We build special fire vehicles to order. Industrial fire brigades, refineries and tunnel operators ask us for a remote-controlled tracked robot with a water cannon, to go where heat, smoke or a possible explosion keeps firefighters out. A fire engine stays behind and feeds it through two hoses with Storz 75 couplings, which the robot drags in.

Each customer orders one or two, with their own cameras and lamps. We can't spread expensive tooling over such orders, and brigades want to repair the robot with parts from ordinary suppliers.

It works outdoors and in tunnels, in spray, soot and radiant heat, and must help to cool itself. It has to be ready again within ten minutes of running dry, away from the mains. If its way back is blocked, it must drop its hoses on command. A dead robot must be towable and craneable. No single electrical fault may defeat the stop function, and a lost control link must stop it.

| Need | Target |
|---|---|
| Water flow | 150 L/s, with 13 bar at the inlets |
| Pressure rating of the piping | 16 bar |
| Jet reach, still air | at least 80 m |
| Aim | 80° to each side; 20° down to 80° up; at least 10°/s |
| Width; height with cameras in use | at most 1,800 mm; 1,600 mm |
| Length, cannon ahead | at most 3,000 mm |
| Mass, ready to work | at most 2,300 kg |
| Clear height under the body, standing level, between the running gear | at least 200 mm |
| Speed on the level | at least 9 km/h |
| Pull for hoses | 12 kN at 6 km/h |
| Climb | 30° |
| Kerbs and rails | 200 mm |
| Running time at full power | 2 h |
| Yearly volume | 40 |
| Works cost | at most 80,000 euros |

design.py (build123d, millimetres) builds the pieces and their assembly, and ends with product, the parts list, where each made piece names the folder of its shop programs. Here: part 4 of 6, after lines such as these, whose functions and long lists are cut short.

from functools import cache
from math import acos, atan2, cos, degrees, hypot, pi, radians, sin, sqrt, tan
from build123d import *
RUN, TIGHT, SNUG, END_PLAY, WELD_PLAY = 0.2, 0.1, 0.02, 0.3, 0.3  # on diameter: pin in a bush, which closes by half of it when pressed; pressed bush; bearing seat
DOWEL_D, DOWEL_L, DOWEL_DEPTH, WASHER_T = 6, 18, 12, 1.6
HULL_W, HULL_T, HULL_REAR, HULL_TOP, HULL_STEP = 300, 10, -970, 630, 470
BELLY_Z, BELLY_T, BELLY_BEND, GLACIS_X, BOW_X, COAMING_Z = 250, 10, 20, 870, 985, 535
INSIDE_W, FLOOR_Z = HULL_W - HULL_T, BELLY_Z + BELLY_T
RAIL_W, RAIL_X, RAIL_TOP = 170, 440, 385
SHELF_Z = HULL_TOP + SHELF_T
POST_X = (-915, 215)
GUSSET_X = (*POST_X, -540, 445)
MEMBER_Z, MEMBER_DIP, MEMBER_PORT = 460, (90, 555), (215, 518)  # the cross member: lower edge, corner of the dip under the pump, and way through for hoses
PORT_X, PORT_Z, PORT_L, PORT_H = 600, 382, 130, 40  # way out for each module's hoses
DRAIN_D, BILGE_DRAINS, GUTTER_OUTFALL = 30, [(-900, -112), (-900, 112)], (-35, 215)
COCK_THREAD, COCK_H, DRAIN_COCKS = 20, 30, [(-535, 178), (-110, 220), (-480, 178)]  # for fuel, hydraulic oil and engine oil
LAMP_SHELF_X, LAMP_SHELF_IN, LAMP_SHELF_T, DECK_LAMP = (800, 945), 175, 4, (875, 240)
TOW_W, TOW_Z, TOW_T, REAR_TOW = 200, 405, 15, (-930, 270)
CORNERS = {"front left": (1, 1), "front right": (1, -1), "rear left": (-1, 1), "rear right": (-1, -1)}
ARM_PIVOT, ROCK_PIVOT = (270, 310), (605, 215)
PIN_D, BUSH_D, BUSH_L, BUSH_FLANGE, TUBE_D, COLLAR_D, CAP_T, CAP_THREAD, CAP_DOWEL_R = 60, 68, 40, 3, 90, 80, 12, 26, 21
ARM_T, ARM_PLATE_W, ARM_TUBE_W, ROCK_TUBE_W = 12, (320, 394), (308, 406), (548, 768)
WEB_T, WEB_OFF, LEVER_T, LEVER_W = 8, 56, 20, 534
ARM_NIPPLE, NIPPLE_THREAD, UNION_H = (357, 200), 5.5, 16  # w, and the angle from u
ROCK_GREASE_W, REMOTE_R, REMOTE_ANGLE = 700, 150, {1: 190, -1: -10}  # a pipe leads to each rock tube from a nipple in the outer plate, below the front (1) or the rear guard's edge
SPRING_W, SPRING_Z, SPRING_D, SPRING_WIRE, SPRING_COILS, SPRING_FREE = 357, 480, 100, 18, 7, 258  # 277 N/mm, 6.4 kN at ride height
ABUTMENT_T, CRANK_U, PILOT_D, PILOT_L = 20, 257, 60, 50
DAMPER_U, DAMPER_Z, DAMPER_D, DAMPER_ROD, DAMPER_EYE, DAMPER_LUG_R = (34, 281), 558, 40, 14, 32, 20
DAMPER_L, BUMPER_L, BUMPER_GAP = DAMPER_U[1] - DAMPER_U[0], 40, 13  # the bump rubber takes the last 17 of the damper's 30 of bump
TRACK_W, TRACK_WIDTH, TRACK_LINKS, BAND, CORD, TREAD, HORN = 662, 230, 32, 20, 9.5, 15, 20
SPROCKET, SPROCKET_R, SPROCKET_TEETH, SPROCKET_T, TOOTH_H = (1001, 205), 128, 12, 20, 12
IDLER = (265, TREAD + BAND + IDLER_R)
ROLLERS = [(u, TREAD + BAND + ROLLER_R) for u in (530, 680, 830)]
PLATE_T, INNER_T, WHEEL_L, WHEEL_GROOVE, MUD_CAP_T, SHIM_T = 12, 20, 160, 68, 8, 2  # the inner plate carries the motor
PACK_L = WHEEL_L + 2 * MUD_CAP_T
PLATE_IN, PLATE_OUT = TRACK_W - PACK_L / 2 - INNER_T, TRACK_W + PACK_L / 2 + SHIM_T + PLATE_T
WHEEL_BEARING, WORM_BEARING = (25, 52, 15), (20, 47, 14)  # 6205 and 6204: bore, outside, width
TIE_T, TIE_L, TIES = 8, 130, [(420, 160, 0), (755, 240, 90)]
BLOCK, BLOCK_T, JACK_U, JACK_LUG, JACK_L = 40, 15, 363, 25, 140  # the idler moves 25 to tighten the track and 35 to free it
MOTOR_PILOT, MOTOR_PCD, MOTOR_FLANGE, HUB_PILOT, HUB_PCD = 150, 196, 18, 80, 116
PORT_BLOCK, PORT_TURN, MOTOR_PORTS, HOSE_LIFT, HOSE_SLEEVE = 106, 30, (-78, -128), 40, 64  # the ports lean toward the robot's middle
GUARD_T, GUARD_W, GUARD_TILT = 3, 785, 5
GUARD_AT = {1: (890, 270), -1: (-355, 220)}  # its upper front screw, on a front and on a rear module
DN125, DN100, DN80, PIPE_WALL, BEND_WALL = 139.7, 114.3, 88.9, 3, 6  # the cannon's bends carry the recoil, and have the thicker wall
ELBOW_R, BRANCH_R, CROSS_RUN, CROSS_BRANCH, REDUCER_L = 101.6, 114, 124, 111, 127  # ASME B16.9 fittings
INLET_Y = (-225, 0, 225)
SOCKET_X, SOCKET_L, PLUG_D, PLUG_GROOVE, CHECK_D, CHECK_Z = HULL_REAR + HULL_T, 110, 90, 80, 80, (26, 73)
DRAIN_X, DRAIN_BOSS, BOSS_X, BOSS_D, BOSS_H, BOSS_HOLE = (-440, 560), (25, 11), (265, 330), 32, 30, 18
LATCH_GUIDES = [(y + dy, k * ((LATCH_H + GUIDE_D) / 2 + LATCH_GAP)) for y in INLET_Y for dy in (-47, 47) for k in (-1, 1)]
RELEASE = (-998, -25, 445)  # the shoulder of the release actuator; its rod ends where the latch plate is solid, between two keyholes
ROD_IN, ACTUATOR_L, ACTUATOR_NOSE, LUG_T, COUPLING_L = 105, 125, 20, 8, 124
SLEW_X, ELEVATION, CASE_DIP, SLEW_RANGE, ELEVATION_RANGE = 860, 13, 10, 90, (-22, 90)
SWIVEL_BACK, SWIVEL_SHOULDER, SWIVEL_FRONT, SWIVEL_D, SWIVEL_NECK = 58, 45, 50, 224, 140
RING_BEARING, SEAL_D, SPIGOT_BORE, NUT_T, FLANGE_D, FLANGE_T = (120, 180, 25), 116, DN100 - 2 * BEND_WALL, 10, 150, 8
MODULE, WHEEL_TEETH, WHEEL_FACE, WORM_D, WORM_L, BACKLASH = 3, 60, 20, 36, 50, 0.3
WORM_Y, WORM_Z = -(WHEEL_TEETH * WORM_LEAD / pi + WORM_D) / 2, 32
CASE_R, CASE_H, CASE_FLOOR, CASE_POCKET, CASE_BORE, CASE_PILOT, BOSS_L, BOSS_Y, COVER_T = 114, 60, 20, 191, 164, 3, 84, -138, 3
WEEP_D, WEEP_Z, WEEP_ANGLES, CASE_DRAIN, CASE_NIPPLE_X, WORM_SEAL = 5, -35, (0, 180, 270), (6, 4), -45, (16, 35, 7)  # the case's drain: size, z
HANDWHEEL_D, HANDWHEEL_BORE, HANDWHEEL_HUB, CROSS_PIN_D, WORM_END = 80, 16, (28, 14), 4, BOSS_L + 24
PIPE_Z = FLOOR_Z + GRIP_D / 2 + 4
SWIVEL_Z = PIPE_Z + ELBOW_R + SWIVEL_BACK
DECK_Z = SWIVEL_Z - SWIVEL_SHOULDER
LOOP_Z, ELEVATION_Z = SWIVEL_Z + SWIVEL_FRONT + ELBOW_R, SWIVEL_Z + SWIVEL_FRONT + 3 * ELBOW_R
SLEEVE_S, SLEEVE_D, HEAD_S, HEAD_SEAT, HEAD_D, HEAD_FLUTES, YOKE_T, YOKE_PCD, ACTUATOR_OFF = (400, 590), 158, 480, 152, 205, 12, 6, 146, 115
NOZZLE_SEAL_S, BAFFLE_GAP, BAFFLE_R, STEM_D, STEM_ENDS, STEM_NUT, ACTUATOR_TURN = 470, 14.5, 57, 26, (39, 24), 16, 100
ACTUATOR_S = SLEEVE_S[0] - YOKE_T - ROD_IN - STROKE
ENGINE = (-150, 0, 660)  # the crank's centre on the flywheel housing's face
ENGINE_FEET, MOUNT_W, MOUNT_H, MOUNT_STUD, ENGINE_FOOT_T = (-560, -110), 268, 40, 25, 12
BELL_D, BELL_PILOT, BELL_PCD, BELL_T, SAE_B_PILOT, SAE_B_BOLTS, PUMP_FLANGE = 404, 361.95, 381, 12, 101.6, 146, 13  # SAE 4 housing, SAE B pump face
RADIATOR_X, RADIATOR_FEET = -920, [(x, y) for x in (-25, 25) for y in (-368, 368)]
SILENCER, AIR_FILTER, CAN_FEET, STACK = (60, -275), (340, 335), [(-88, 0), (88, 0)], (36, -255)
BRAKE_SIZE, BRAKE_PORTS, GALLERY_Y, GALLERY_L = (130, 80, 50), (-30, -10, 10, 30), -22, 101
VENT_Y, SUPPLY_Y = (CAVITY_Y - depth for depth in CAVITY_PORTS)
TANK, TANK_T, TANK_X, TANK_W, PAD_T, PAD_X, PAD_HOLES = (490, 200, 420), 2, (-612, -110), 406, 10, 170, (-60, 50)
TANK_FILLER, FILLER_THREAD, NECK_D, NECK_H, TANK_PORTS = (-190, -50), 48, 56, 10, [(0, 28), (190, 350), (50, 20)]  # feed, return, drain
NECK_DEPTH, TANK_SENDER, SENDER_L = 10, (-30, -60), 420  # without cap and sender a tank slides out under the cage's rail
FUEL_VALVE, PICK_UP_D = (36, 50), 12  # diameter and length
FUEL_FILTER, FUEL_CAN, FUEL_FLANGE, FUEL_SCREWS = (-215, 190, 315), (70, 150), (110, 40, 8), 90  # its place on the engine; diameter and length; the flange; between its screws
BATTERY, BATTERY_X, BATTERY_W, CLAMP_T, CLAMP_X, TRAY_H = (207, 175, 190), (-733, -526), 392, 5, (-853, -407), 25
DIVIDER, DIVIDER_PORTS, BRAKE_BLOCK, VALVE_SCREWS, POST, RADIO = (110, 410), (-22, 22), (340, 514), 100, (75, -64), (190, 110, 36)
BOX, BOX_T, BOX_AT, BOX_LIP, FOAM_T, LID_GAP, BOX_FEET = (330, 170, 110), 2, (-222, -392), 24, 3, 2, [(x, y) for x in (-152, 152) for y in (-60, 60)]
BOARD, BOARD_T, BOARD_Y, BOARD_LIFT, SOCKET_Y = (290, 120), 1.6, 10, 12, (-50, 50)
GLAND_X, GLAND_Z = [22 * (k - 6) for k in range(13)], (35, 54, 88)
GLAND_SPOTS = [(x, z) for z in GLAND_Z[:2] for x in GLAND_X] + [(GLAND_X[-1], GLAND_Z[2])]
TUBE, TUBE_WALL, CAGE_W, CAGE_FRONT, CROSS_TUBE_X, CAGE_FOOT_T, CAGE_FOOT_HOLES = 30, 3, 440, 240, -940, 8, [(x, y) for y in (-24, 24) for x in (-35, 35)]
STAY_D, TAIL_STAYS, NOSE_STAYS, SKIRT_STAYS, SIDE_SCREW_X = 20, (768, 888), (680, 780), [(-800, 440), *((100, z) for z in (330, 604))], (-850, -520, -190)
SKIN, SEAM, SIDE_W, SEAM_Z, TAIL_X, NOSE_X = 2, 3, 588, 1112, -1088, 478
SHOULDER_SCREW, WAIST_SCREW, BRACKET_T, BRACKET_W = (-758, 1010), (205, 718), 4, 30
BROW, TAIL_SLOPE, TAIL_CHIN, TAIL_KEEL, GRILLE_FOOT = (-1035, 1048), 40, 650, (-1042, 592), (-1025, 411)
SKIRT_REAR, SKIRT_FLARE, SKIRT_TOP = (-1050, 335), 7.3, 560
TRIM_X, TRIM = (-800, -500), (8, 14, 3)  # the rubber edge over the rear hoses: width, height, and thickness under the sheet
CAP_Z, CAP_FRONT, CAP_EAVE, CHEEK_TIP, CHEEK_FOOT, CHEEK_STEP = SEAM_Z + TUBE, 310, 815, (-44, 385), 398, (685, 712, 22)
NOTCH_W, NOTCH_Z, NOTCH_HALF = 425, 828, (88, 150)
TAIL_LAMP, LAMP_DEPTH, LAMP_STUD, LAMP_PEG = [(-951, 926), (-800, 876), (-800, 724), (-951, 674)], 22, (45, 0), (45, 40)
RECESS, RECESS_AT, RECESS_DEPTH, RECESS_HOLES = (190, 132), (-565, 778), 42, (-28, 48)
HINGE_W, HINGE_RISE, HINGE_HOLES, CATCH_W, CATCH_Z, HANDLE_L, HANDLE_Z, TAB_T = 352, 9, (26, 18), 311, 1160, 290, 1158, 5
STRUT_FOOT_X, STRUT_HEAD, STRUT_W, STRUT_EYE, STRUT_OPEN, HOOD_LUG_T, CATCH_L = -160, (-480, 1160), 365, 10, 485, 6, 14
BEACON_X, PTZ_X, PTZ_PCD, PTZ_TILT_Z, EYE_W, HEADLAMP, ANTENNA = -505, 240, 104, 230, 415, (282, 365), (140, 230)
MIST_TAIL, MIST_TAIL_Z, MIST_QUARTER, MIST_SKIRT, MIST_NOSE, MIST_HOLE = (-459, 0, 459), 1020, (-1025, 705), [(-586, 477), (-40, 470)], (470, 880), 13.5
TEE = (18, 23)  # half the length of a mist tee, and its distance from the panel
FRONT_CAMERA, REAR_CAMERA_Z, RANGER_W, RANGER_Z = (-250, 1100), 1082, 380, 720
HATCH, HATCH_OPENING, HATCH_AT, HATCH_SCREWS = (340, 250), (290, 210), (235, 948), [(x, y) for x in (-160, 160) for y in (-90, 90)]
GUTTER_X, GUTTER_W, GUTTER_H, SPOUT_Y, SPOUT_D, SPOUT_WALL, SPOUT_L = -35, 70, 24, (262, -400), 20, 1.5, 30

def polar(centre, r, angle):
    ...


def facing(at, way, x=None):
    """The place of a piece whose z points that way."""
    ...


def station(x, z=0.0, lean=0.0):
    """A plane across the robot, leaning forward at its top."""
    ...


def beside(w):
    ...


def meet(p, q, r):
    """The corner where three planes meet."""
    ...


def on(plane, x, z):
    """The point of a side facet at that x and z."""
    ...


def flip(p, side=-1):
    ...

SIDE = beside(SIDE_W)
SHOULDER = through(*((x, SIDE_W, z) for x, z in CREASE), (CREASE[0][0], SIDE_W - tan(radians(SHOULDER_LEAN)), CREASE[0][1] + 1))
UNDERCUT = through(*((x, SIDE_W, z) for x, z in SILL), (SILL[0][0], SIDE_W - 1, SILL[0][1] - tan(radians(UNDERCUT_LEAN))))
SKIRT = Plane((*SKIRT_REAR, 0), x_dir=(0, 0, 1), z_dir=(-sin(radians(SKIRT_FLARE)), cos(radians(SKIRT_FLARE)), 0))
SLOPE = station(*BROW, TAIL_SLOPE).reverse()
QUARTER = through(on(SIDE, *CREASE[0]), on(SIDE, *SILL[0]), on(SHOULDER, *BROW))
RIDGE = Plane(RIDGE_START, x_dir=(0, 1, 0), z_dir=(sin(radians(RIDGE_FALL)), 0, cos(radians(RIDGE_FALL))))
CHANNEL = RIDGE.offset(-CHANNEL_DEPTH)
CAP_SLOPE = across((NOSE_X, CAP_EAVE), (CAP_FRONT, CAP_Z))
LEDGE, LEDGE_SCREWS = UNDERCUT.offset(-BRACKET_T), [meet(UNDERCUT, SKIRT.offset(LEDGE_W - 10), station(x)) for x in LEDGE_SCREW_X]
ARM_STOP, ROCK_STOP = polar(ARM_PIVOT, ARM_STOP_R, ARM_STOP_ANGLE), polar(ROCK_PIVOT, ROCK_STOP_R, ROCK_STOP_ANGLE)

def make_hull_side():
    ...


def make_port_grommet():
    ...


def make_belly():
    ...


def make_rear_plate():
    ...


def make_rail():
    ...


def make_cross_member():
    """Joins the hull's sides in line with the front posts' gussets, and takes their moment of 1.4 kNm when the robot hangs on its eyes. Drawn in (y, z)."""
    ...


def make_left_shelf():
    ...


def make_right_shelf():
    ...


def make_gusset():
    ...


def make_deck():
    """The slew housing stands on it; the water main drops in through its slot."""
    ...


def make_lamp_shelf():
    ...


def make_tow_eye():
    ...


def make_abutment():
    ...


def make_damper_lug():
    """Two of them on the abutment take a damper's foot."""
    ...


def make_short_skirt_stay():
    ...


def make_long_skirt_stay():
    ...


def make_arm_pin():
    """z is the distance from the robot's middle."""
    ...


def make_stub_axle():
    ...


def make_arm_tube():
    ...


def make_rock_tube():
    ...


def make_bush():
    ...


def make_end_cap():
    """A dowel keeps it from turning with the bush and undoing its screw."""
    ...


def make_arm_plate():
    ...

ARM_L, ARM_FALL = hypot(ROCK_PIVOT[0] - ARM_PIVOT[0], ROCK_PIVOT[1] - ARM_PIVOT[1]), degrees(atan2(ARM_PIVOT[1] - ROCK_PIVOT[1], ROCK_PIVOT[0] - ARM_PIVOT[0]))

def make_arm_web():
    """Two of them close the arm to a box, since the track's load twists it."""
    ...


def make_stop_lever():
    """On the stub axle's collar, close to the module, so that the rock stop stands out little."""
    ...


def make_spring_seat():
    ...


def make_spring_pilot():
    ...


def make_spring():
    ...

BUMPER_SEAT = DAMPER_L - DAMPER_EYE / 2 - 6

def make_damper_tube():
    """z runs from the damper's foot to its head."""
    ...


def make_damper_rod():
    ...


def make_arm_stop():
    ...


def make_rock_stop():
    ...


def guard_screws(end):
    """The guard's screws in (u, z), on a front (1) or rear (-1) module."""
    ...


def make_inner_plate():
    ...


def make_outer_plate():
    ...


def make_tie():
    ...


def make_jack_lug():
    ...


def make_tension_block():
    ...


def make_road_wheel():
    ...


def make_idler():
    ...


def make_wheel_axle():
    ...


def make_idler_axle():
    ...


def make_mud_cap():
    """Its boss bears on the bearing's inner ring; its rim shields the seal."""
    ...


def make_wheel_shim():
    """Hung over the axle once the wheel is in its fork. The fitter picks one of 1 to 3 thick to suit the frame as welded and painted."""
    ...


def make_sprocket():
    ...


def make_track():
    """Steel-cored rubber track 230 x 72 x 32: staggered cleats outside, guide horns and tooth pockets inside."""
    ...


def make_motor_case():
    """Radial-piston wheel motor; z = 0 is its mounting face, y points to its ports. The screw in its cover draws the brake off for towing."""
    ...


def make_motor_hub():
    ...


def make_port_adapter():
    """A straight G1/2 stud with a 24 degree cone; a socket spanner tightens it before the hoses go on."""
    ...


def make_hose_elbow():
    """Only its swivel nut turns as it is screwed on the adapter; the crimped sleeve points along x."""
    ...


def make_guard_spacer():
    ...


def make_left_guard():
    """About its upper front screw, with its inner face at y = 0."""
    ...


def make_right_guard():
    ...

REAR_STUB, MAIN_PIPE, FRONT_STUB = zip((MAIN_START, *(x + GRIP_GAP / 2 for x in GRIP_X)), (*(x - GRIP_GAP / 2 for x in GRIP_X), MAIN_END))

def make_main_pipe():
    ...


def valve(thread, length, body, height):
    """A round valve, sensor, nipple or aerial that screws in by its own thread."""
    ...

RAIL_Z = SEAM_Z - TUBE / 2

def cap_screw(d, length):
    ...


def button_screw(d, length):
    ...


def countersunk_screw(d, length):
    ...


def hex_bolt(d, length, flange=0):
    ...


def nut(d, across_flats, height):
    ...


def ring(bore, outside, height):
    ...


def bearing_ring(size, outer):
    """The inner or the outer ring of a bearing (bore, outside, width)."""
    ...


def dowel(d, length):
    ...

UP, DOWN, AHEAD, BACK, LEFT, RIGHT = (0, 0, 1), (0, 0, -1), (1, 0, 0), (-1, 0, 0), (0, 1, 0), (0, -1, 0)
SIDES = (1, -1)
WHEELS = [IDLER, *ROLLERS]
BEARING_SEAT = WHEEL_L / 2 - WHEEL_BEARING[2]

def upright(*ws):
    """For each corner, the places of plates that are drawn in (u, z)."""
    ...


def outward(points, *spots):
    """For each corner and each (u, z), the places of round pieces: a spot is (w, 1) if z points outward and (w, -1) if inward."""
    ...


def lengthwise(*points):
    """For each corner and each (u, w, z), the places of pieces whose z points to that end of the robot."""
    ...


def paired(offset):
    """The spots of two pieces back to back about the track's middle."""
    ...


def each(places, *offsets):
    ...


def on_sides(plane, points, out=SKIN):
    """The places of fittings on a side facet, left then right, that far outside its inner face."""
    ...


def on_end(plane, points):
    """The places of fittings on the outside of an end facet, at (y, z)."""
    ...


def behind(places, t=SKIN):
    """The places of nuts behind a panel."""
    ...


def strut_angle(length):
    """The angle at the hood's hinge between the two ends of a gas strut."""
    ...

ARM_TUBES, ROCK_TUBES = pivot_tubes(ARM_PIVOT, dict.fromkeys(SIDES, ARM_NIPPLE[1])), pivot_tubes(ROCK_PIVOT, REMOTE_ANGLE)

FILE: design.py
NIPPLES = [at for arm, rock in zip(ARM_TUBES, ROCK_TUBES) for at in (arm * facing((TUBE_D / 2, 0, ARM_NIPPLE[0]), AHEAD), rock * Pos(REMOTE_R, 0, PLATE_OUT))]
UNIONS = [rock * at for rock in ROCK_TUBES for at in (facing((TUBE_D / 2, 0, ROCK_GREASE_W), AHEAD), facing((REMOTE_R, 0, PLATE_OUT - PLATE_T), DOWN))]
WEBS = each(upright(sum(ARM_PLATE_W) / 2), ((*ARM_PIVOT, 0), (0, 0, -ARM_FALL)))
MEMBER_PORTS = [facing((POST_X[1], k * MEMBER_PORT[0], MEMBER_PORT[1]), AHEAD, LEFT) for k in SIDES]
JACK_W = (PLATE_IN - 10, PLATE_OUT + 10)
TOW_EYES = [facing((BOW_X, k * TOW_W, TOW_Z), RIGHT, AHEAD) for k in SIDES] + [facing((REAR_TOW[0], k * HULL_W, REAR_TOW[1]), UP, (0, k, 0)) for k in SIDES]
GUARDS = [Location((x, sy * GUARD_W, z), (0, -sx * GUARD_TILT, 0)) for sx, sy in CORNERS.values() for x, z in [GUARD_AT[sx]]]
GUARD_SPOTS = [facing((sx * u, sy * PLATE_OUT, z), (0, sy, 0)) for sx, sy in CORNERS.values() for u, z in guard_screws(sx)]
MOTORS = [at * Rot(0, 0, -sx * sy * PORT_TURN) for at, (sx, sy) in zip(outward([SPROCKET], (PLATE_IN, 1)), CORNERS.values())]
HOSE_ELBOWS = [at * facing((0, PORT_BLOCK, z), (0, 1, 0), (sx * sy, 0, 0)) for at, (sx, sy) in zip(MOTORS, CORNERS.values()) for z in MOTOR_PORTS]
DAMPERS, DAMPER_EYES = lengthwise((DAMPER_U[0], SPRING_W, DAMPER_Z)), [(u, DAMPER_Z) for u in DAMPER_U]
END_CAPS = [at for pair in zip(outward([ARM_PIVOT], (ARM_TUBE_W[1] + BUSH_FLANGE + END_PLAY, 1)), outward([ROCK_PIVOT], (ROCK_TUBE_W[1] + BUSH_FLANGE + END_PLAY, 1))) for at in pair]
INLETS = [facing((SOCKET_X, y, PIPE_Z), BACK, UP) for y in INLET_Y]
LATCH_SPOTS = [facing((HULL_REAR, y, PIPE_Z + z), BACK) for y, z in LATCH_GUIDES]
RELEASE_AT = facing(RELEASE, LEFT, AHEAD)
BOSSES = [Pos(x, 0, PIPE_Z + DN125 / 2) for x in BOSS_X]
DRAINS = [facing((x, 0, PIPE_Z - DN125 / 2), DOWN) for x in DRAIN_X]
COCKS = [Pos(*p, FLOOR_Z) for p in DRAIN_COCKS]
SWIVELS = [facing((SLEW_X, 0, SWIVEL_Z), UP, RIGHT), facing((SLEW_X, ELBOW_R + SWIVEL_FRONT, ELEVATION_Z), RIGHT, AHEAD) * Rot(0, 0, -CASE_DIP)]
TURNS = (0, ELEVATION + CASE_DIP)
SWIVEL_NIPPLES = each(SWIVELS, ((0, SWIVEL_D / 2, -RING_BEARING[2] / 2), (-90, 0, 0)), ((CASE_NIPPLE_X, BOSS_Y, WORM_Z), (90, 0, 0)))
SPIGOTS = [at * Rot(0, 0, turn) for at, turn in zip(SWIVELS, TURNS)]
WORM_AXES = [at * facing((0, WORM_Y, WORM_Z), AHEAD, LEFT) for at in SWIVELS]
WORMS = [at * Rot(0, 0, -WHEEL_TEETH * turn) for at, turn in zip(WORM_AXES, TURNS)]
WORM_ENDS = each(WORM_AXES, ((0, 0, BOSS_L), (0, 0, 0)), ((0, 0, -BOSS_L), (180, 0, 0)))
JET_WAY = (cos(radians(ELEVATION)), 0, sin(radians(ELEVATION)))
BARREL = facing((SLEW_X, 0, ELEVATION_Z), JET_WAY, LEFT)
JET = BARREL * Rot(0, 0, ACTUATOR_TURN)
NOZZLE_ACTUATOR = JET * Pos(0, -ACTUATOR_OFF, ACTUATOR_S)
HANDWHEELS = each(WORMS, ((0, 0, -WORM_END), (180, 0, 0)))
BELL = facing(ENGINE, AHEAD, LEFT)
MOUNTS = [Pos(ENGINE[0] + x, k * MOUNT_W, SHELF_Z) for x in ENGINE_FEET for k in SIDES]
TANKS = [Pos(x, TANK_W, SHELF_Z + PAD_T) for x in TANK_X]
SENDER_BOSSES = each(TANKS, (*TANK_SENDER, TANK[2] + TANK_T))
SENDER, TANK_PLUG = each(SENDER_BOSSES, (0, 0, DRAIN_BOSS[1]))
SHUT_OFF = TANKS[0] * facing((TANK_PORTS[0][0], -TANK[1] / 2 - TANK_T - BOSS_H, TANK_PORTS[0][1]), RIGHT, AHEAD)
SEPARATOR = Pos(ENGINE) * Pos(FUEL_FILTER)
VALVES = [facing((x, k * INSIDE_W, z), (0, -k, 0), (k, 0, 0)) for x, z in (DIVIDER, BRAKE_BLOCK) for k in SIDES]
CONTROL = Pos(*BOX_AT, SHELF_Z)
GLANDS = [CONTROL * facing((x, -BOX[1] / 2 - BOX_T, z), RIGHT, AHEAD) for x, z in GLAND_SPOTS]
LID_Z = BOX[2] + LID_GAP
CAGE_FEET = [Location((x, k * CAGE_W, SHELF_Z), (0, 0, 90 - 90 * k)) for x in POST_X for k in SIDES]
SIDE_SCREWS = [Pos(x, k * CAGE_W, SEAM_Z) for k in SIDES for x in SIDE_SCREW_X]
STRUT_FOOT = (STRUT_FOOT_X, RAIL_Z)
STRUT_WAY = Vector(STRUT_HEAD[0] - STRUT_FOOT[0], 0, STRUT_HEAD[1] - STRUT_FOOT[1])
STRUTS = [facing((STRUT_FOOT[0], k * STRUT_W, STRUT_FOOT[1]), STRUT_WAY, Vector(LEFT).cross(STRUT_WAY)) for k in SIDES]
STRUT_PINS = [facing((x, k * (STRUT_W - way * STRUT_EYE / 2), z), (0, k * way, 0)) for (x, z), way in ((STRUT_FOOT, -1), (STRUT_HEAD, 1)) for k in SIDES]
HOOD_OPEN = strut_angle(STRUT_OPEN) - strut_angle(STRUT_WAY.length)
BATTERIES = [Pos(x, -BATTERY_W, SHELF_Z + SKIN) for x in BATTERY_X]
CLAMP_Z = SHELF_Z + SKIN + BATTERY[2]
POSTS = [(x, k * CAGE_W) for x in POST_X for k in SIDES]
RECESSES = [facing(flip(on(SIDE, *RECESS_AT), k) + Vector(0, k, 0), (0, k, 0), (-k, 0, 0)) for k in SIDES]
RECESS_SPOTS = [at * Pos(x, 8, -RECESS_DEPTH) for x in RECESS_HOLES for at in RECESSES]
LAMP_MIDDLE = tuple(sum(p[k] for p in TAIL_LAMP) / 4 for k in (0, 1))
TAIL_LAMPS = on_sides(QUARTER, [LAMP_MIDDLE], 0)
POCKETS = [facing((TAIL_X, k * NOTCH_W, NOTCH_Z), AHEAD, (0, k, 0)) * Rot(180, 0, 0) for k in SIDES]
CATCHES = on_end(SLOPE, [(k * CATCH_W, CATCH_Z) for k in SIDES])
CAMERAS = on_end(SLOPE, [(0, REAR_CAMERA_Z)]) + on_end(CAP_SLOPE, [FRONT_CAMERA])
RANGERS = on_end(station(NOSE_X), [(k * RANGER_W, RANGER_Z) for k in SIDES])
HATCHES = [at * Rot(0, 0, 90 - 90 * k) for k in SIDES for at in on_end(CAP_SLOPE, [(k * HATCH_AT[0], HATCH_AT[1])])]
HATCH_SPOTS = each(HATCHES, *((*p, 0) for p in HATCH_SCREWS))
PANEL_SPOTS = [facing(flip(on(facet, *p), k), flip(facet.z_dir, k), Vector(UP).cross(flip(facet.z_dir, k))) for k in SIDES for facet, p in ((SHOULDER, SHOULDER_SCREW), (SIDE, WAIST_SCREW))]
LEDGE_SPOTS = [facing(flip(p + UNDERCUT.z_dir * SKIN, k), flip(UNDERCUT.z_dir, k)) for k in SIDES for p in LEDGE_SCREWS]
TRIMS = [Location(flip(on(SKIRT.offset(SKIN / 2), sum(TRIM_X) / 2, GRILLE_FOOT[1]), k), (0, 0, k * SKIRT_FLARE)) for k in SIDES]
GUTTER = Pos(GUTTER_X, 0, SEAM_Z - GUTTER_H)
SPOUTS = each([GUTTER], *((0, y, -SPOUT_L) for y in SPOUT_Y))
MISTS = (on_sides(SKIRT, MIST_SKIRT) + each(on_sides(QUARTER, [MIST_QUARTER]), ((0, 0, 0), (0, 0, 90))) + on_end(SLOPE, [(y, MIST_TAIL_Z) for y in MIST_TAIL])
         + on_end(CAP_SLOPE, [(k * MIST_NOSE[0], MIST_NOSE[1]) for k in SIDES]))
BEACON = facing(meet(CHANNEL, station(BEACON_X), beside(0)) + RIDGE.z_dir * SKIN, RIDGE.z_dir)
CAP_TOP = CAP_Z + SKIN
HEADLAMPS = [Pos(HEADLAMP[0], k * HEADLAMP[1], CAP_TOP) for k in SIDES]
DECK_LAMPS = [Pos(DECK_LAMP[0], k * DECK_LAMP[1], COAMING_Z) for k in SIDES]
AERIAL = Pos(*ANTENNA, CAP_TOP)
PTZ = Pos(PTZ_X, 0, CAP_TOP)
HANDLE = on_end(SLOPE, [(0, HANDLE_Z)])[0]


# ---------------------------------------------------------------- looms and hoses
BEND = 3.6  # bend radius, in diameters
LOOM, WIRE, STARTER_LEAD, MIST_TUBE, GREASE_PIPE = 6, 5, 12, 8, 6
HOSE_OUT, HOSE_LEAD = 45, 160  # how far a module's lines run straight from the hull and from the motor
FIRE_HOSE, HOSE_SAG = 80, [(-1560, 225, 0.3), (-2300, 42, 0)]  # x, z and fall along a supply hose
RUBBER, LIVE, WATER_TUBE = "black rubber", "red rubber", "blue plastic"
HERE, POWER_UNIT, PUMP, COOLER = Location(), Pos(ENGINE), BELL * Pos(0, 0, BELL_T), Pos(RADIATOR_X, 0, SHELF_Z)
# What each gland of the control box carries: the lower row, then the upper, from the rear, and the one above them. The video and aerial leads end on the radio, all others on the board.
CIRCUITS = ["supply minus", "supply plus", "stop loop", "rear lamps", "hose release", "engine", "left pump", "right pump", "brake valve", "mist valve", "slew", "elevation", "spray pattern",
            "service socket", "rear left pickup", "rear right pickup", "fuel level", "rear video", "head video", "front video", "water pressure", "camera head", "range sensors", "front left pickup",
            "front right pickup", "front lamps", "aerial"]
ON_RADIO = ("rear video", "aerial", "head video", "front video")
SOCKETS = {name: (GLAND_X[k % len(GLAND_X)], SOCKET_Y[k // len(GLAND_X)]) for k, name in enumerate(CIRCUITS) if name not in ON_RADIO} | {"radio": (GLAND_X[5], SOCKET_Y[1] - 20)}


def points_in(place, *points):
    return [(place * Pos(*p)).position for p in points]


def port(place, at, way):
    """Where a line leaves a piece, and the way it points."""
    return points_in(place, at, Vector(at) + Vector(way))


def stem(place, depth, way=DOWN, radius=0):
    """The end of a fitting's stem behind its panel, or the stem's side."""
    return port(place, Vector(0, 0, -depth) + Vector(way) * radius, way)


def from_box(name):
    x, z = GLAND_SPOTS[CIRCUITS.index(name)]
    y, end = (30, LID_Z - RADIO[2]) if name in ON_RADIO else (BOARD_Y + SOCKETS[name][1], BOARD_LIFT + BOARD_T)  # the radio's leads are long enough to rise with the lid
    plug = (RADIO[0] / 2, y, z) if name == "aerial" else (x, y, end)
    return points_in(CONTROL, plug, (x, y, z), (x, -BOX[1] / 2 - 25, z))


def from_tank(k, n):
    return port(TANKS[k], (TANK_PORTS[n][0], -TANK[1] / 2 - TANK_T - BOSS_H, TANK_PORTS[n][1]), RIGHT)


def from_filter(side):
    return port(SEPARATOR, (side * 20, FUEL_FLANGE[2] + FUEL_CAN[0] / 2, FUEL_FLANGE[1] / 2), UP)


def from_post(k, side, way):
    return port(BATTERIES[k], Vector(side * POST[0], POST[1], BATTERY[2] - 7) + Vector(way) * 9, way)


def from_tee(k, end):
    return port(behind(MISTS)[k], (end * TEE[0], 0, TEE[1]), (end, 0, 0))


def motor_line(corner, n):
    """The n-th line of a module's port in the hull, and where it reaches the motor: two pressure hoses, drain, brake and speed pickup.
    Each leaves the motor downward, so that its slack hangs below the skirt's edge."""
    (sx, sy), motor = CORNERS[corner], MOTORS[list(CORNERS).index(corner)]
    u, w, rise = ((-48, MOTOR_PORTS[0], HOSE_LIFT), (-20, MOTOR_PORTS[1], HOSE_LIFT), (14, -96, -12), (36, -114, -12), (54, -128, -12))[n]
    start = HOSE_SLEEVE if n < 2 else 28
    return port(HERE, (sx * (PORT_X + u), sy * (HULL_W + HOSE_OUT - u / 2), PORT_Z), (0, -sy, 0)), (f"{corner} module", points_in(motor, *((sx * sy * x, PORT_BLOCK + rise, w) for x in (HOSE_LEAD, start))))


def to_turret(x):
    """Where a slack loop leaves the deck."""
    return port(HERE, (x, -140, DECK_Z + 60), DOWN)


ISOLATOR, SERVICE, STOPS = RECESS_SPOTS[1], RECESS_SPOTS[0], RECESS_SPOTS[2:]
TAIL_STEMS, TURRET = each(TAIL_LAMPS, (*LAMP_STUD, -LAMP_DEPTH)), Pos(SLEW_X, 0, ELEVATION_Z)
MIST_RING = [(1, -1), (0, -1), (4, 1), (8, 1), (7, 1), (6, 1), (5, 1), (2, 1), (3, 1), (10, 1), (9, 1)]  # each tee in turn, and the end by which the water leaves it
MIST_OUTLETS = [port(BOSSES[0], (0, k * 28, BOSS_H + 50), (0, k, 0)) for k in SIDES]
# Hoses end in crimped fittings and cables in plugs or covered lugs
# name: diameter, finish, start, end on the hull, and the stretches on other bodies that slack loops lead to
LINES = {
    "air intake": (56, RUBBER, port(POWER_UNIT, (-100, 155, 315), AHEAD), port(Pos(*AIR_FILTER, SHELF_Z), (-60, -45, 210), (-0.8, -0.6, 0))),
    "exhaust bellows": (52, "stainless steel", port(POWER_UNIT, (-110, -160, 310), AHEAD), port(Pos(*SILENCER, SHELF_Z), (-60, 45, 332), (-0.8, 0.6, 0))),
    "top hose": (34, RUBBER, port(POWER_UNIT, (-570, 120, 340), LEFT), port(COOLER, (40, 270, 362), AHEAD)),
    "bottom hose": (30, RUBBER, port(POWER_UNIT, (-617, -140, 40), RIGHT), port(COOLER, (40, -270, 62), AHEAD)),
    **{f"{side} pump line {n + 1}": (25, RUBBER, port(PUMP, (k * 25, -85, z + 50 * n), (0, -1, 0)), port(VALVES[k < 0], (k * DIVIDER_PORTS[n], 30, 62), UP))
       for side, k, z in (("left", 1, 118), ("right", -1, 268)) for n in range(2)},
    **{f"{corner} pressure {n + 1}": (22, RUBBER, port(VALVES[sy < 0], (sx * sy * 65, 56 * n - 28, 25), (sx * sy, 0, 0)), *motor_line(corner, n)) for corner, (sx, sy) in CORNERS.items() for n in range(2)},
    "suction": (25, RUBBER, from_tank(1, 0), port(PUMP, (50, 40, 440), AHEAD)),
    "cooler feed": (19, RUBBER, port(PUMP, (58, 50, 150), AHEAD), port(COOLER, (40, 260, 130), AHEAD)),  # along the intake side, away from the exhaust
    "cooler return": (19, RUBBER, port(COOLER, (40, 260, 290), AHEAD), from_tank(1, 1)),
    "charge out": (16, RUBBER, port(PUMP, (-25, 25, 480), UP), port(VALVES[3], (-65, 0, 25), BACK)),
    "charge in": (16, RUBBER, port(VALVES[3], (65, 0, 25), AHEAD), port(PUMP, (-58, 20, 370), BACK)),
    **{f"{corner} drain": (14, RUBBER, port(PUMP, (sy * 58, -50, 215 + sx * 130), (sy, 0, 0)), *motor_line(corner, 2)) for corner, (sx, sy) in CORNERS.items()},
    "battery link": (STARTER_LEAD, RUBBER, from_post(0, 1, AHEAD), from_post(1, -1, BACK)),
    "battery plus": (STARTER_LEAD, LIVE, from_post(1, 1, RIGHT), stem(ISOLATOR, 24, LEFT, 11)),
    "starter": (STARTER_LEAD, LIVE, stem(ISOLATOR, 24, RIGHT, 11), port(POWER_UNIT, (-320, -205, 95), BACK)),
    "earth": (STARTER_LEAD, RUBBER, from_post(0, -1, BACK), port(POWER_UNIT, (-540, -150, 70), RIGHT)),
    "alternator": (8, LIVE, port(POWER_UNIT, (-495, -247, 200), RIGHT), port(BATTERIES[1], (*POST, BATTERY[2]), UP)),
    "fuel feed": (10, RUBBER, port(SHUT_OFF, (0, 0, FUEL_VALVE[1]), UP), from_filter(1)),
    "filtered fuel": (10, RUBBER, from_filter(-1), port(POWER_UNIT, (-330, 210, 230), UP)),
    "fuel return": (10, RUBBER, port(POWER_UNIT, (-400, 210, 230), UP), from_tank(0, 1)),
    **{f"{what} drain": (12, "stainless steel" if what == "fuel" else RUBBER, start, port(cock, (0, 0, COCK_H), UP))
       for what, start, cock in zip(("fuel", "oil", "sump"), (from_tank(0, 2), from_tank(1, 2), port(POWER_UNIT, (-330, 125, -226), LEFT)), COCKS)},
    "left gutter hose": (SPOUT_D, RUBBER, stem(SPOUTS[0], 0), port(HERE, (*GUTTER_OUTFALL, BELLY_Z), UP)),
    "right gutter hose": (SPOUT_D, RUBBER, stem(SPOUTS[1], 0), port(HERE, flip(on(SKIRT.offset(-SPOUT_D / 2), 55, BELLY_Z)), UP)),
    "brake supply": (10, RUBBER, port(VALVES[3], (0, 35, 25), LEFT), port(VALVES[2], (0, SUPPLY_Y, BRAKE_SIZE[2]), UP)),
    "brake vent": (10, RUBBER, port(VALVES[2], (-65, VENT_Y, 25), BACK), port(PUMP, (58, 40, 290), AHEAD)),
    **{f"{corner} brake": (10, RUBBER, port(VALVES[2], (x, -BRAKE_SIZE[1] / 2, 25), RIGHT), *motor_line(corner, 3)) for corner, x in zip(CORNERS, (30, 10, -30, -10))},
    **{f"mist {n + 1}": (MIST_TUBE, WATER_TUBE, start, end) for n, (start, end) in enumerate(zip([MIST_OUTLETS[0], *(from_tee(k, end) for k, end in MIST_RING)], [*(from_tee(k, -end) for k, end in MIST_RING), MIST_OUTLETS[1]]))},
    **{name: (LOOM, LIVE if name == "supply plus" else RUBBER, from_box(name), *end) for name, *end in (
        ("supply minus", from_post(0, -1, RIGHT)), ("supply plus", stem(ISOLATOR, 24, BACK, 11)), ("stop loop", stem(STOPS[1], 24, RIGHT, 11)), ("service socket", stem(SERVICE, 24, LEFT, 11)),
        ("rear lamps", stem(TAIL_STEMS[1], 14)), ("hose release", port(RELEASE_AT, (0, 0, -ACTUATOR_L), DOWN)), ("engine", port(POWER_UNIT, (-250, -150, 220), RIGHT)),
        ("left pump", port(PUMP, (-58, 105, 115), BACK)), ("right pump", port(PUMP, (-58, 105, 300), BACK)), ("brake valve", port(VALVES[2], (0, 80, 45), UP)),
        ("mist valve", port(BOSSES[0], (28, 0, BOSS_H + 70), AHEAD)), ("water pressure", port(BOSSES[1], (0, 0, BOSS_H + 60), UP)), ("slew", port(WORM_ENDS[0], (-27, 0, 150), BACK)),
        ("elevation", to_turret(832), ("turret", points_in(TURRET, (-22, -12, -130), (20, 68, -130), (125, 68, -132), (125, 94, -132)))),
        ("spray pattern", to_turret(805), ("turret", points_in(TURRET, (-50, -20, -118), (-70, 60, -118), (-100, 60, -60))), ("barrel", points_in(BARREL, (55, 70, 0), (55, 70, 150), (113, 70, 150), (113, 38, 150)))),
        ("fuel level", port(SENDER, (0, -13, 14), RIGHT)), ("rear video", stem(CAMERAS[0], 16)), ("front video", stem(CAMERAS[1], 16)), ("aerial", stem(AERIAL, 16)),
        ("head video", port(PTZ, (20, -7, 0), DOWN)), ("camera head", port(PTZ, (20, 7, 0), DOWN)), ("range sensors", stem(RANGERS[1], 16)), ("front lamps", stem(HEADLAMPS[1], 16)),
        *((f"{corner} pickup", *motor_line(corner, 4)) for corner in CORNERS))},
    **{name: (WIRE, RUBBER, *ends) for name, *ends in (
        ("beacon", stem(TAIL_STEMS[0], 11, LEFT, 6), port(HERE, (-40, 200, 1130), LEFT), ("hood", [*points_in(HERE, (-45, 60, 1140), (-45, 0, 1140)), stem(BEACON, 12, AHEAD, 8)[0]])),
        ("left stop button", stem(STOPS[1], 24, LEFT, 11), stem(STOPS[0], 24, LEFT, 11)), ("left range sensor", stem(RANGERS[1], 12, AHEAD, 8), stem(RANGERS[0], 16)),
        ("left tail lamp", stem(TAIL_STEMS[1], 11, LEFT, 6), stem(TAIL_STEMS[0], 14)), ("fuel valve", port(POWER_UNIT, (-225, 165, 100), DOWN), port(SHUT_OFF, (FUEL_VALVE[0] / 2, 0, 35), AHEAD)),
        ("left headlamp", stem(HEADLAMPS[1], 12, LEFT, 6), stem(HEADLAMPS[0], 12, RIGHT, 6)), ("left deck lamp", stem(HEADLAMPS[0], 16), stem(DECK_LAMPS[0], 18)),
        ("right deck lamp", stem(DECK_LAMPS[0], 14, AHEAD, 6), stem(DECK_LAMPS[1], 18)))},
}
# The corners that each line is clipped along. The loom goes round the control box, and leaves its lid and the engine's oil filter free to lift out.
WAYS = {
    "air intake": [(-120, 155, 975), (100, 155, 848)],
    "exhaust bellows": [(-93, -160, 970)],
    "top hose": [(-720, 270, 1000)],
    "bottom hose": [(-767, -270, 700)],
    "left pump line 1": [(-20, 25, 440), (88, 190, 440)],
    "left pump line 2": [(30, 25, 440), (132, 190, 440)],
    "right pump line 1": [(130, -25, 440), (88, -195, 440)],

    "right pump line 2": [(180, -25, 440), (132, -195, 440)],
    "front left pressure 1": [(360, 265, 382), (440, 220, 382), (552, 220, 382)],
    "front left pressure 2": [(255, 265, 438), (255, 95, 438), (255, 95, 600), (420, 95, 600), (420, 95, 382), (580, 95, 382)],
    "front right pressure 1": [(360, -265, 382), (440, -220, 382), (552, -220, 382)],
    "front right pressure 2": [(260, -265, 438), (260, -95, 438), (260, -95, 600), (420, -95, 600), (420, -95, 382), (580, -95, 382)],
    "rear left pressure 1": [(-360, 265, 382), (-440, 220, 382), (-552, 220, 382)],
    "rear left pressure 2": [(-230, 265, 438), (-230, 265, 610), (-390, 265, 610), (-470, 220, 610), (-580, 220, 610), (-580, 220, 382)],
    "rear right pressure 1": [(-360, -265, 382), (-440, -220, 382), (-552, -220, 382)],
    "rear right pressure 2": [(-230, -265, 438), (-310, -220, 438), (-420, -220, 438), (-420, -220, 610), (-580, -220, 610), (-580, -220, 382)],
    "suction": [(-110, 180, 676), (302, 180, 700)],
    "cooler feed": [(12, 130, 710), (12, 260, 768)],
    "cooler return": [(-550, 260, 928), (-550, 260, 1060), (-60, 260, 1060), (-60, 130, 998), (80, 130, 998)],
    "charge out": [(464, -25, 685), (464, -25, 514), (464, -265, 514)],
    "charge in": [(110, -265, 514), (110, -117, 514), (232, -117, 680)],
    "front left drain": [(207, 110, 610), (110, 110, 610), (110, 110, 280), (614, 110, 280), (614, 249, 382)],
    "front right drain": [(207, -140, 610), (410, -140, 610), (410, -140, 382), (614, -140, 280), (614, -249, 382)],
    "rear left drain": [(-53, 160, 610), (-53, 160, 500), (-160, 160, 500), (-250, 249, 500), (-614, 249, 500), (-614, 249, 382)],
    "rear right drain": [(-53, -249, 610), (-614, -249, 610), (-614, -249, 382)],
    "battery plus": [(-451, -523, 823), (-451, -523, 910), (-593, -523, 910)],
    "starter": [(-593, -523, 660), (-410, -523, 660), (-410, -523, 880), (-410, -280, 880), (-510, -280, 880), (-510, -205, 755)],
    "earth": [(-870, -456, 823), (-870, -456, 730), (-870, -260, 730), (-690, -260, 730)],
    "alternator": [(-645, -340, 860), (-451, -456, 860)],
    "fuel feed": [(-612, 188, 676), (-315, 188, 676), (-272, 234, 1032), (-345, 234, 1032)],
    "filtered fuel": [(-385, 233, 1060), (-480, 210, 1060)],
    "fuel return": [(-550, 210, 960), (-550, 237, 1000), (-550, 237, 1070), (-422, 237, 1070), (-422, 237, 996)],
    "fuel drain": [(-562, 200, 668), (-535, 178, 430)],
    "oil drain": [(-60, 220, 668), (-60, 220, 430), (-110, 220, 340)],
    "sump drain": [(-480, 178, 434)],
    "left gutter hose": [(-35, 262, 920), (-35, 215, 830)],
    "right gutter hose": [(-35, -400, 980), (-35, -505, 880), (-35, -505, 790), (55, -505, 700), (55, -505, 630), (55, -466, 570)],
    "brake supply": [(340, -265, 586), (340, -120, 586), (340, 120, 525)],
    "brake vent": [(240, 265, 539), (240, 190, 539), (310, 190, 630), (152, 95, 630), (152, 95, 700)],
    "front left brake": [(370, 265, 400), (490, 265, 400), (490, 265, 310), (570, 265, 310), (590, 263, 310), (636, 263, 310), (636, 263, 382)],
    "front right brake": [(350, 265, 430), (365, 150, 430), (365, -125, 430), (636, -125, 430), (636, -205, 430), (636, -260, 382)],
    "rear left brake": [(310, 265, 400), (310, 190, 400), (80, 190, 400), (0, 263, 400), (-520, 263, 400), (-520, 263, 310), (-636, 263, 310), (-636, 263, 382)],
    "rear right brake": [(330, 265, 425), (295, 150, 425), (295, -40, 425), (295, -105, 382), (-545, -105, 382), (-545, -180, 382), (-636, -260, 382)],
    "mist 1": [(265, 80, 494), (265, 80, 424), (170, 80, 424), (170, 220, 494), (170, 220, 660), (170, 490, 660), (10, 448, 470)],
    "mist 2": [(-84, 435, 470), (-84, 435, 620), (-230, 435, 620), (-290, 378, 620), (-510, 378, 620), (-510, 378, 560), (-536, 378, 520), (-536, 378, 477)],
    "mist 3": [(-630, 366, 477), (-630, 310, 477), (-1022, 310, 477), (-1022, 310, 690), (-1022, 380, 690), (-1022, 450, 753), (-1022, 523, 753)],
    "mist 4": [(-1022, 523, 657), (-1022, 460, 657), (-1022, 460, 720), (-1041, 460, 750), (-1041, 460, 910), (-1041, 507, 960), (-1041, 507, 1005)],
    "mist 7": [(-1041, -520, 1005), (-1041, -520, 930), (-1041, -460, 930), (-1041, -460, 820), (-1022, -460, 790), (-1022, -460, 657), (-1022, -523, 657)],
    "mist 8": [(-1022, -523, 810), (-1022, -310, 810), (-1022, -310, 477), (-630, -310, 477), (-630, -366, 477)],
    "mist 9": [(-536, -378, 477), (-536, -378, 520), (-510, -378, 560), (-510, -378, 620), (-290, -378, 620), (-230, -435, 620), (-84, -435, 620), (-84, -435, 470)],
    "mist 10": [(10, -448, 470), (10, -448, 610), (10, -518, 610), (72, -518, 610), (72, -518, 869), (424, -518, 869)],
    "mist 12": [(424, 518, 869), (360, 518, 869), (360, 460, 869), (450, 460, 800), (450, -58, 800), (265, -58, 494)],
    "supply minus": [(-354, -536, 673), (-424, -536, 673), (-424, -536, 864), (-424, -488, 864), (-808, -488, 864), (-808, -488, 823)],
    "supply plus": [(-332, -540, 673), (-280, -540, 673), (-280, -540, 720), (-328, -540, 720), (-328, -540, 664), (-560, -540, 664), (-650, -523, 786)],
    "stop loop": [(-310, -523, 673), (-384, -523, 632), (-384, -523, 704), (-384, -568, 704), (-432, -568, 704), (-432, -523, 704), (-517, -523, 704)],
    "service socket": [(-354, -536, 692), (-416, -536, 896), (-584, -480, 944), (-850, -500, 1040), (-870, -330, 1050), (-870, 480, 1050), (-870, 530, 820), (-630, 530, 820), (-537, 523, 820)],
    "rear lamps": [(-288, -528, 673), (-288, -528, 632), (-392, -512, 632), (-704, -512, 712), (-823, -516, 800)],
    "hose release": [(-266, -560, 673), (-464, -560, 673), (-464, -512, 673), (-464, -512, 896), (-416, -512, 896), (-416, -273, 896), (-416, -273, 696), (-330, -220, 696), (-330, -220, 580), (-330, -273, 580),
                     (-998, -273, 580), (-998, -273, 445)],
    "engine": [(-244, -560, 673), (-244, -560, 744), (-400, -560, 744), (-400, -560, 880)],
    "left pump": [(-222, -560, 673), (88, -560, 632), (88, -512, 632), (144, -512, 712), (144, -384, 712), (224, -384, 712), (224, -110, 712), (-23, -110, 765)],
    "right pump": [(-200, -560, 673), (-200, -560, 736), (168, -560, 736), (168, -392, 736), (232, -392, 736), (232, -140, 736), (162, -110, 765)],
    "brake valve": [(-178, -560, 673), (-178, -560, 720), (152, -560, 720), (152, -384, 720), (232, -384, 720), (232, -220, 720), (330, 170, 720), (340, 200, 594)],
    "mist valve": [(-156, -536, 673), (-96, -536, 632), (-96, -536, 712), (152, -536, 712), (152, -392, 712), (248, -392, 712), (248, -160, 712), (248, -112, 632), (320, -112, 568), (320, 0, 568), (320, 0, 514)],
    "water pressure": [(-200, -552, 692), (-152, -552, 728), (160, -552, 728), (160, -392, 728), (240, -392, 728), (240, -128, 728), (240, -128, 624), (330, -128, 560), (330, 0, 560)],
    "slew": [(-134, -560, 673), (160, -560, 673), (160, -392, 720), (256, -392, 720), (256, -230, 720), (470, -230, 531)],
    "elevation": [(-112, -552, 673), (152, -552, 688), (152, -384, 688), (240, -384, 688), (240, -140, 688), (240, -140, 624), (424, -140, 624), (424, -140, 470), (832, -140, 470)],
    "spray pattern": [(-90, -536, 673), (144, -536, 673), (144, -384, 673), (248, -384, 673), (248, -240, 673), (408, -240, 673), (408, -192, 720), (450, -150, 480), (805, -140, 480)],
    "fuel level": [(-288, -552, 692), (-408, -552, 736), (-408, -552, 904), (-408, -296, 904), (-408, -296, 1095), (-752, -296, 1095), (-752, 280, 1095), (-642, 280, 1095)],
    "rear video": [(-266, -560, 692), (-424, -560, 736), (-424, -560, 872), (-424, -496, 872), (-940, -496, 872), (-940, -496, 1063), (-940, 0, 1063), (-985, 0, 1063)],
    "front video": [(-222, -560, 692), (-222, -560, 744), (152, -560, 744), (152, -384, 744), (270, -384, 744), (270, -384, 1068), (270, -250, 1068)],
    "aerial": [(-90, -536, 726), (-16, -536, 726), (-16, -488, 1060), (190, -488, 1060), (140, 230, 1105)],
    "head video": [(-244, -552, 692), (-244, -552, 736), (160, -552, 736), (160, -480, 736), (260, -7, 1121)],
    "camera head": [(-178, -560, 692), (-136, -560, 704), (152, -560, 704), (152, -392, 704), (260, -392, 704), (260, -392, 1072), (260, 7, 1072)],
    "range sensors": [(-156, -552, 692), (-156, -552, 648), (-112, -552, 648), (-112, -552, 696), (152, -552, 696), (152, -380, 696), (441, -380, 720)],
    "front lamps": [(-90, -544, 692), (-8, -544, 736), (-8, -496, 1056), (282, -496, 1056), (282, -365, 1056)],
    "front left pickup": [(-134, -560, 692), (168, -560, 692), (168, -392, 692), (248, -392, 692), (248, -160, 692), (352, -160, 624), (352, -160, 576), (352, 112, 576), (416, 112, 576), (416, 112, 430),
                          (416, 220, 430), (654, 220, 382)],
    "front right pickup": [(-112, -544, 692), (-64, -544, 680), (144, -544, 680), (144, -376, 680), (240, -376, 680), (240, -150, 680), (240, -150, 616), (416, -150, 616), (416, -150, 430), (654, -150, 382)],
    "rear left pickup": [(-332, -544, 692), (-408, -544, 692), (-408, -544, 896), (-408, -264, 896), (-408, -264, 692), (-408, -220, 692), (-250, -220, 430), (-250, 277, 430), (-654, 277, 430), (-654, 277, 382)],
    "rear right pickup": [(-310, -552, 692), (-416, -552, 692), (-416, -552, 912), (-416, -264, 912), (-416, -264, 688), (-416, -200, 688), (-416, -200, 590), (-654, -200, 590), (-654, -277, 382)],
    "beacon": [(-826, 541, 690), (-880, 541, 690), (-880, 384, 690), (-928, 384, 690), (-888, 384, 1080), (-888, 272, 1080), (-95, 272, 1080), (-95, 380, 1080), (-95, 380, 1130), (-40, 380, 1130)],
    "left stop button": [(-517, -523, 850), (-517, -470, 850), (-872, -470, 850), (-872, -470, 1058), (-872, 490, 1058), (-890, 490, 1010), (-890, 490, 810), (-850, 523, 810), (-820, 523, 810), (-800, 523, 816),
                         (-613, 523, 816)],
    "left range sensor": [(468, -10, 720), (445, 20, 720), (445, 380, 720)],
    "left tail lamp": [(-826, -541, 825), (-826, -504, 825), (-860, -464, 880), (-860, -360, 1072), (-860, 272, 1072), (-896, 272, 1072), (-896, 376, 1072), (-896, 376, 840), (-860, 520, 800), (-823, 520, 800)],
    "fuel valve": [(-375, 165, 728), (-375, 200, 728), (-568, 239, 676)],
    "left headlamp": [(282, -50, 1132), (282, -50, 1090), (282, -10, 1090), (282, -10, 1130), (282, 310, 1130), (282, 320, 1132)],
    "left deck lamp": [(282, 365, 1095), (282, 230, 1095), (460, 230, 498), (875, 240, 498)],
    "right deck lamp": [(900, 240, 521), (900, 160, 521), (900, 160, 470), (740, 160, 470), (740, -130, 470), (875, -130, 470), (875, -180, 470), (875, -210, 498), (875, -240, 498)],
}


def course(name):
    """The corners of a line's stretch on the hull."""
    _, _, start, end, *_ = LINES[name]
    return [*start, *map(Vector, WAYS.get(name, [])), *end[::-1]]


def rounded(corners, radius):
    """Points and directions along a line whose corners are bent to that radius, or to what its straights allow."""
    kept = [corners[0]]
    for point, after in zip(corners[1:], corners[2:]):
        if min((point - kept[-1]).length, (after - point).length) > 1.5 and (point - kept[-1]).get_angle(after - point) > 3:
            kept.append(point)
    kept.append(corners[-1])
    ways, lengths = zip(*(((b - a).normalized(), (b - a).length) for a, b in zip(kept, kept[1:])))
    halves = [0, *(tan(radians(a.get_angle(b) / 2)) for a, b in zip(ways, ways[1:])), 0]
    marks = [(kept[0], ways[0])]
    for k in range(1, len(ways)):
        r = min(radius, *((lengths[j] - 0.2) / (halves[j] + halves[j + 1]) for j in (k - 1, k)))
        middle = kept[k] + (ways[k] - ways[k - 1]).normalized() * r * (hypot(1, halves[k]) - 1)
        marks += [(kept[k] - ways[k - 1] * r * halves[k], ways[k - 1]), (middle, (ways[k] + ways[k - 1]).normalized()), (kept[k] + ways[k] * r * halves[k], ways[k])]
    marks = [b for a, b in zip([None, *marks], marks) if a is None or min((b[0] - a[0]).length, (b[0] - kept[-1]).length) > 3]
    return [*marks, (kept[-1], ways[-1])]


if __name__ == "__main__":
    assembly = Compound(children=[
        Location() * make_belly(),  # Belly-1
        *[facing((0, k * (HULL_W - HULL_T / 2), 0), RIGHT, AHEAD) * make_hull_side() for k in SIDES],  # Hull side
        *[facing((0, k * RAIL_W, 0), RIGHT, AHEAD) * make_rail() for k in SIDES],  # Rail
        facing((HULL_REAR, 0, 0), AHEAD, LEFT) * make_rear_plate(),  # Rear plate-1
        Pos(SLEW_X, 0, DECK_Z) * make_deck(),  # Deck-1
        facing((POST_X[1], 0, 0), AHEAD, LEFT) * make_cross_member(),  # Cross member-1
        Pos(0, 0, HULL_TOP) * make_left_shelf(),  # Left shelf-1
        facing((0, 0, SHELF_Z), DOWN, AHEAD) * make_right_shelf(),  # Right shelf-1
        *[facing((x, k * HULL_W, HULL_TOP), (k, 0, 0), (0, k, 0)) * make_gusset() for k in SIDES for x in GUSSET_X],  # Gusset
        *[facing((0, 0, COAMING_Z - LAMP_SHELF_T / 2), (0, 0, k), AHEAD) * make_lamp_shelf() for k in SIDES],  # Lamp shelf
        *[at * make_tow_eye() for at in TOW_EYES],  # Tow eye
        *[facing((0, 0, 0), (k, 0, 0), (0, k, 0)) * make_abutment() for k in SIDES],  # Abutment
        *[at * make_damper_lug() for at in upright(*ARM_PLATE_W)],  # Damper lug
        *[at * make_short_skirt_stay() for at in on_sides(SKIRT, SKIRT_STAYS[:1], 0)],  # Short skirt stay
        *[at * make_long_skirt_stay() for at in on_sides(SKIRT, SKIRT_STAYS[1:], 0)],  # Long skirt stay
        *[at * make_arm_pin() for at in outward([ARM_PIVOT], (0, 1))],  # Arm pin
        *[at * make_arm_stop() for at in outward([ARM_STOP], (0, 1))],  # Arm stop
        *[at * make_port_grommet() for at in outward([(PORT_X, PORT_Z)], (HULL_W - HULL_T / 2, 1)) + MEMBER_PORTS],  # Port grommet

        *[at * make_arm_plate() for at in upright(*ARM_PLATE_W)],  # Arm plate
        *[at * make_arm_web() for at in each(WEBS, *(((ARM_L / 2, k * WEB_OFF, 0), (90, 0, 0)) for k in (1, -1)))],  # Arm web
        *[at * make_arm_tube() for at in ARM_TUBES],  # Arm tube
        *[at * make_stub_axle() for at in outward([ROCK_PIVOT], (0, 1))],  # Stub axle
        *[at * make_stop_lever() for at in upright(LEVER_W)],  # Stop lever
        *[at * make_rock_stop() for at in outward([ROCK_STOP], (0, 1))],  # Rock stop
        *[at * make_spring_seat() for at in lengthwise((CRANK_U - ARM_T / 2, SPRING_W, SPRING_Z))],  # Spring seat
        *[at * make_spring_pilot() for at in lengthwise((CRANK_U - ARM_T / 2, SPRING_W, SPRING_Z)) + [facing((0, k * SPRING_W, SPRING_Z), AHEAD) for k in SIDES]],  # Spring pilot
        *[at * make_spring() for at in lengthwise((ABUTMENT_T / 2, SPRING_W, SPRING_Z))],  # Spring
        *[at * make_damper_tube() for at in DAMPERS],  # Damper tube
        *[at * make_damper_rod() for at in DAMPERS],  # Damper rod
        *[at * ring(DAMPER_ROD, DAMPER_D - 2, BUMPER_L) for at in each(DAMPERS, (0, 0, BUMPER_SEAT - BUMPER_L))],  # Bump rubber
        *[at * nut(12, 19, 10) for at in outward(DAMPER_EYES, (ARM_PLATE_W[0] - ARM_T / 2, -1))],  # Weld nut
        *[at * ring(13, 24, 2.5) for at in outward(DAMPER_EYES, (ARM_PLATE_W[1] + ARM_T / 2, 1))],  # Damper washer
        *[at * cap_screw(12, 100) for at in outward(DAMPER_EYES, (ARM_PLATE_W[1] + ARM_T / 2 + 2.5, 1))],  # Damper screw
        *[at * make_bush() for at in outward([ARM_PIVOT], (ARM_TUBE_W[0], -1), (ARM_TUBE_W[1], 1)) + outward([ROCK_PIVOT], (ROCK_TUBE_W[0], -1), (ROCK_TUBE_W[1], 1))],  # Bush
        *[at * valve(6, NIPPLE_THREAD, 8, 10) for at in NIPPLES + SWIVEL_NIPPLES],  # Grease nipple
        *[at * valve(6, NIPPLE_THREAD, 11, UNION_H) for at in UNIONS],  # Grease union
        *[at * dowel(DOWEL_D, DOWEL_L) for at in each(END_CAPS, (0, CAP_DOWEL_R, -DOWEL_DEPTH))],  # Cap dowel
        *[at * make_end_cap() for at in END_CAPS],  # End cap
        *[at * countersunk_screw(12, 30) for at in each(END_CAPS, (0, 0, CAP_T - 0.16))],  # End cap screw

        *[at * make_inner_plate() for at in upright(PLATE_IN + INNER_T / 2)],  # Inner plate
        *[at * make_outer_plate() for at in upright(PLATE_OUT - PLATE_T / 2)],  # Outer plate
        *[at * make_rock_tube() for at in ROCK_TUBES],  # Rock tube
        *[at * Rot(0, turn, 0) * make_tie() for at, (_, _, turn) in zip(lengthwise(*((u, TRACK_W + SHIM_T / 2, z) for u, z, _ in TIES)), TIES * 4)],  # Tie
        *[at * make_jack_lug() for at in lengthwise(*((JACK_U + JACK_LUG / 2, w, IDLER[1]) for w in JACK_W))],  # Jack lug
        *[at * cap_screw(10, JACK_L) for at in lengthwise(*((IDLER[0] + BLOCK / 2 + JACK_L, w, IDLER[1]) for w in JACK_W))],  # Jack screw
        *[at * nut(10, 16, 8.4) for at in lengthwise(*((JACK_U + JACK_LUG, w, IDLER[1]) for w in JACK_W))],  # Jack nut
        *[at * make_tension_block() for at in outward([IDLER], (PLATE_IN, -1), (PLATE_OUT, 1))],  # Tension block
        *[at * hex_bolt(12, 45, 26) for at in outward([IDLER], (PLATE_IN - BLOCK_T, -1), (PLATE_OUT + BLOCK_T, 1))],  # Idler bolt
        *[at * hex_bolt(12, 30, 36) for at in outward(ROLLERS, (PLATE_IN, -1), (PLATE_OUT, 1))],  # Axle bolt
        *[at * make_idler() for at in outward([IDLER], (TRACK_W, 1))],  # Idler
        *[at * make_idler_axle() for at in outward([IDLER], (TRACK_W, 1))],  # Idler axle
        *[at * make_road_wheel() for at in outward(ROLLERS, (TRACK_W, 1))],  # Road wheel
        *[at * make_wheel_axle() for at in outward(ROLLERS, (TRACK_W, 1))],  # Wheel axle
        *[at * bearing_ring(WHEEL_BEARING, False) for at in outward(WHEELS, *paired(BEARING_SEAT))],  # Wheel bearing inner
        *[at * bearing_ring(WHEEL_BEARING, True) for at in outward(WHEELS, *paired(BEARING_SEAT))],  # Wheel bearing outer
        *[at * make_mud_cap() for at in outward(WHEELS, *paired(WHEEL_L / 2))],  # Mud cap
        *[at * make_wheel_shim() for at in outward(WHEELS, (TRACK_W + PACK_L / 2, 1))],  # Wheel shim
        *[at * make_motor_case() for at in MOTORS],  # Track motor case
        *[at * make_motor_hub() for at in outward([SPROCKET], (PLATE_IN, 1))],  # Track motor hub
        *[at * cap_screw(12, 35) for at in each(MOTORS, *(((*polar((0, 0), MOTOR_PCD / 2, 60 * k), -MOTOR_FLANGE), (180, 0, 0)) for k in range(6)))],  # Motor screw
        *[at * make_port_adapter() for at in HOSE_ELBOWS],  # Port adapter
        *[at * make_hose_elbow() for at in HOSE_ELBOWS],  # Hose elbow
        *[at * make_sprocket() for at in outward([SPROCKET], (TRACK_W, 1))],  # Sprocket
        *[at * cap_screw(12, 35) for at in each(outward([SPROCKET], (TRACK_W, 1)), *((*polar((0, 0), HUB_PCD / 2, 72 * k), SPROCKET_T / 2) for k in range(5)))],  # Sprocket screw
        *[at * make_track() for at in upright(TRACK_W)],  # Track
        *[at * make_guard_spacer() for at in GUARD_SPOTS],  # Guard spacer
        *[at * make_left_guard() for at in GUARDS[::2]],  # Left guard
        *[at * make_right_guard() for at in GUARDS[1::2]],  # Right guard
        *[at * button_screw(10, 35) for at in each(GUARD_SPOTS, (0, 0, GUARD_W - PLATE_OUT + GUARD_T))],  # Guard screw

        facing((MAIN_PIPE[0], 0, PIPE_Z), AHEAD, UP) * make_main_pipe(),  # Main pipe-1
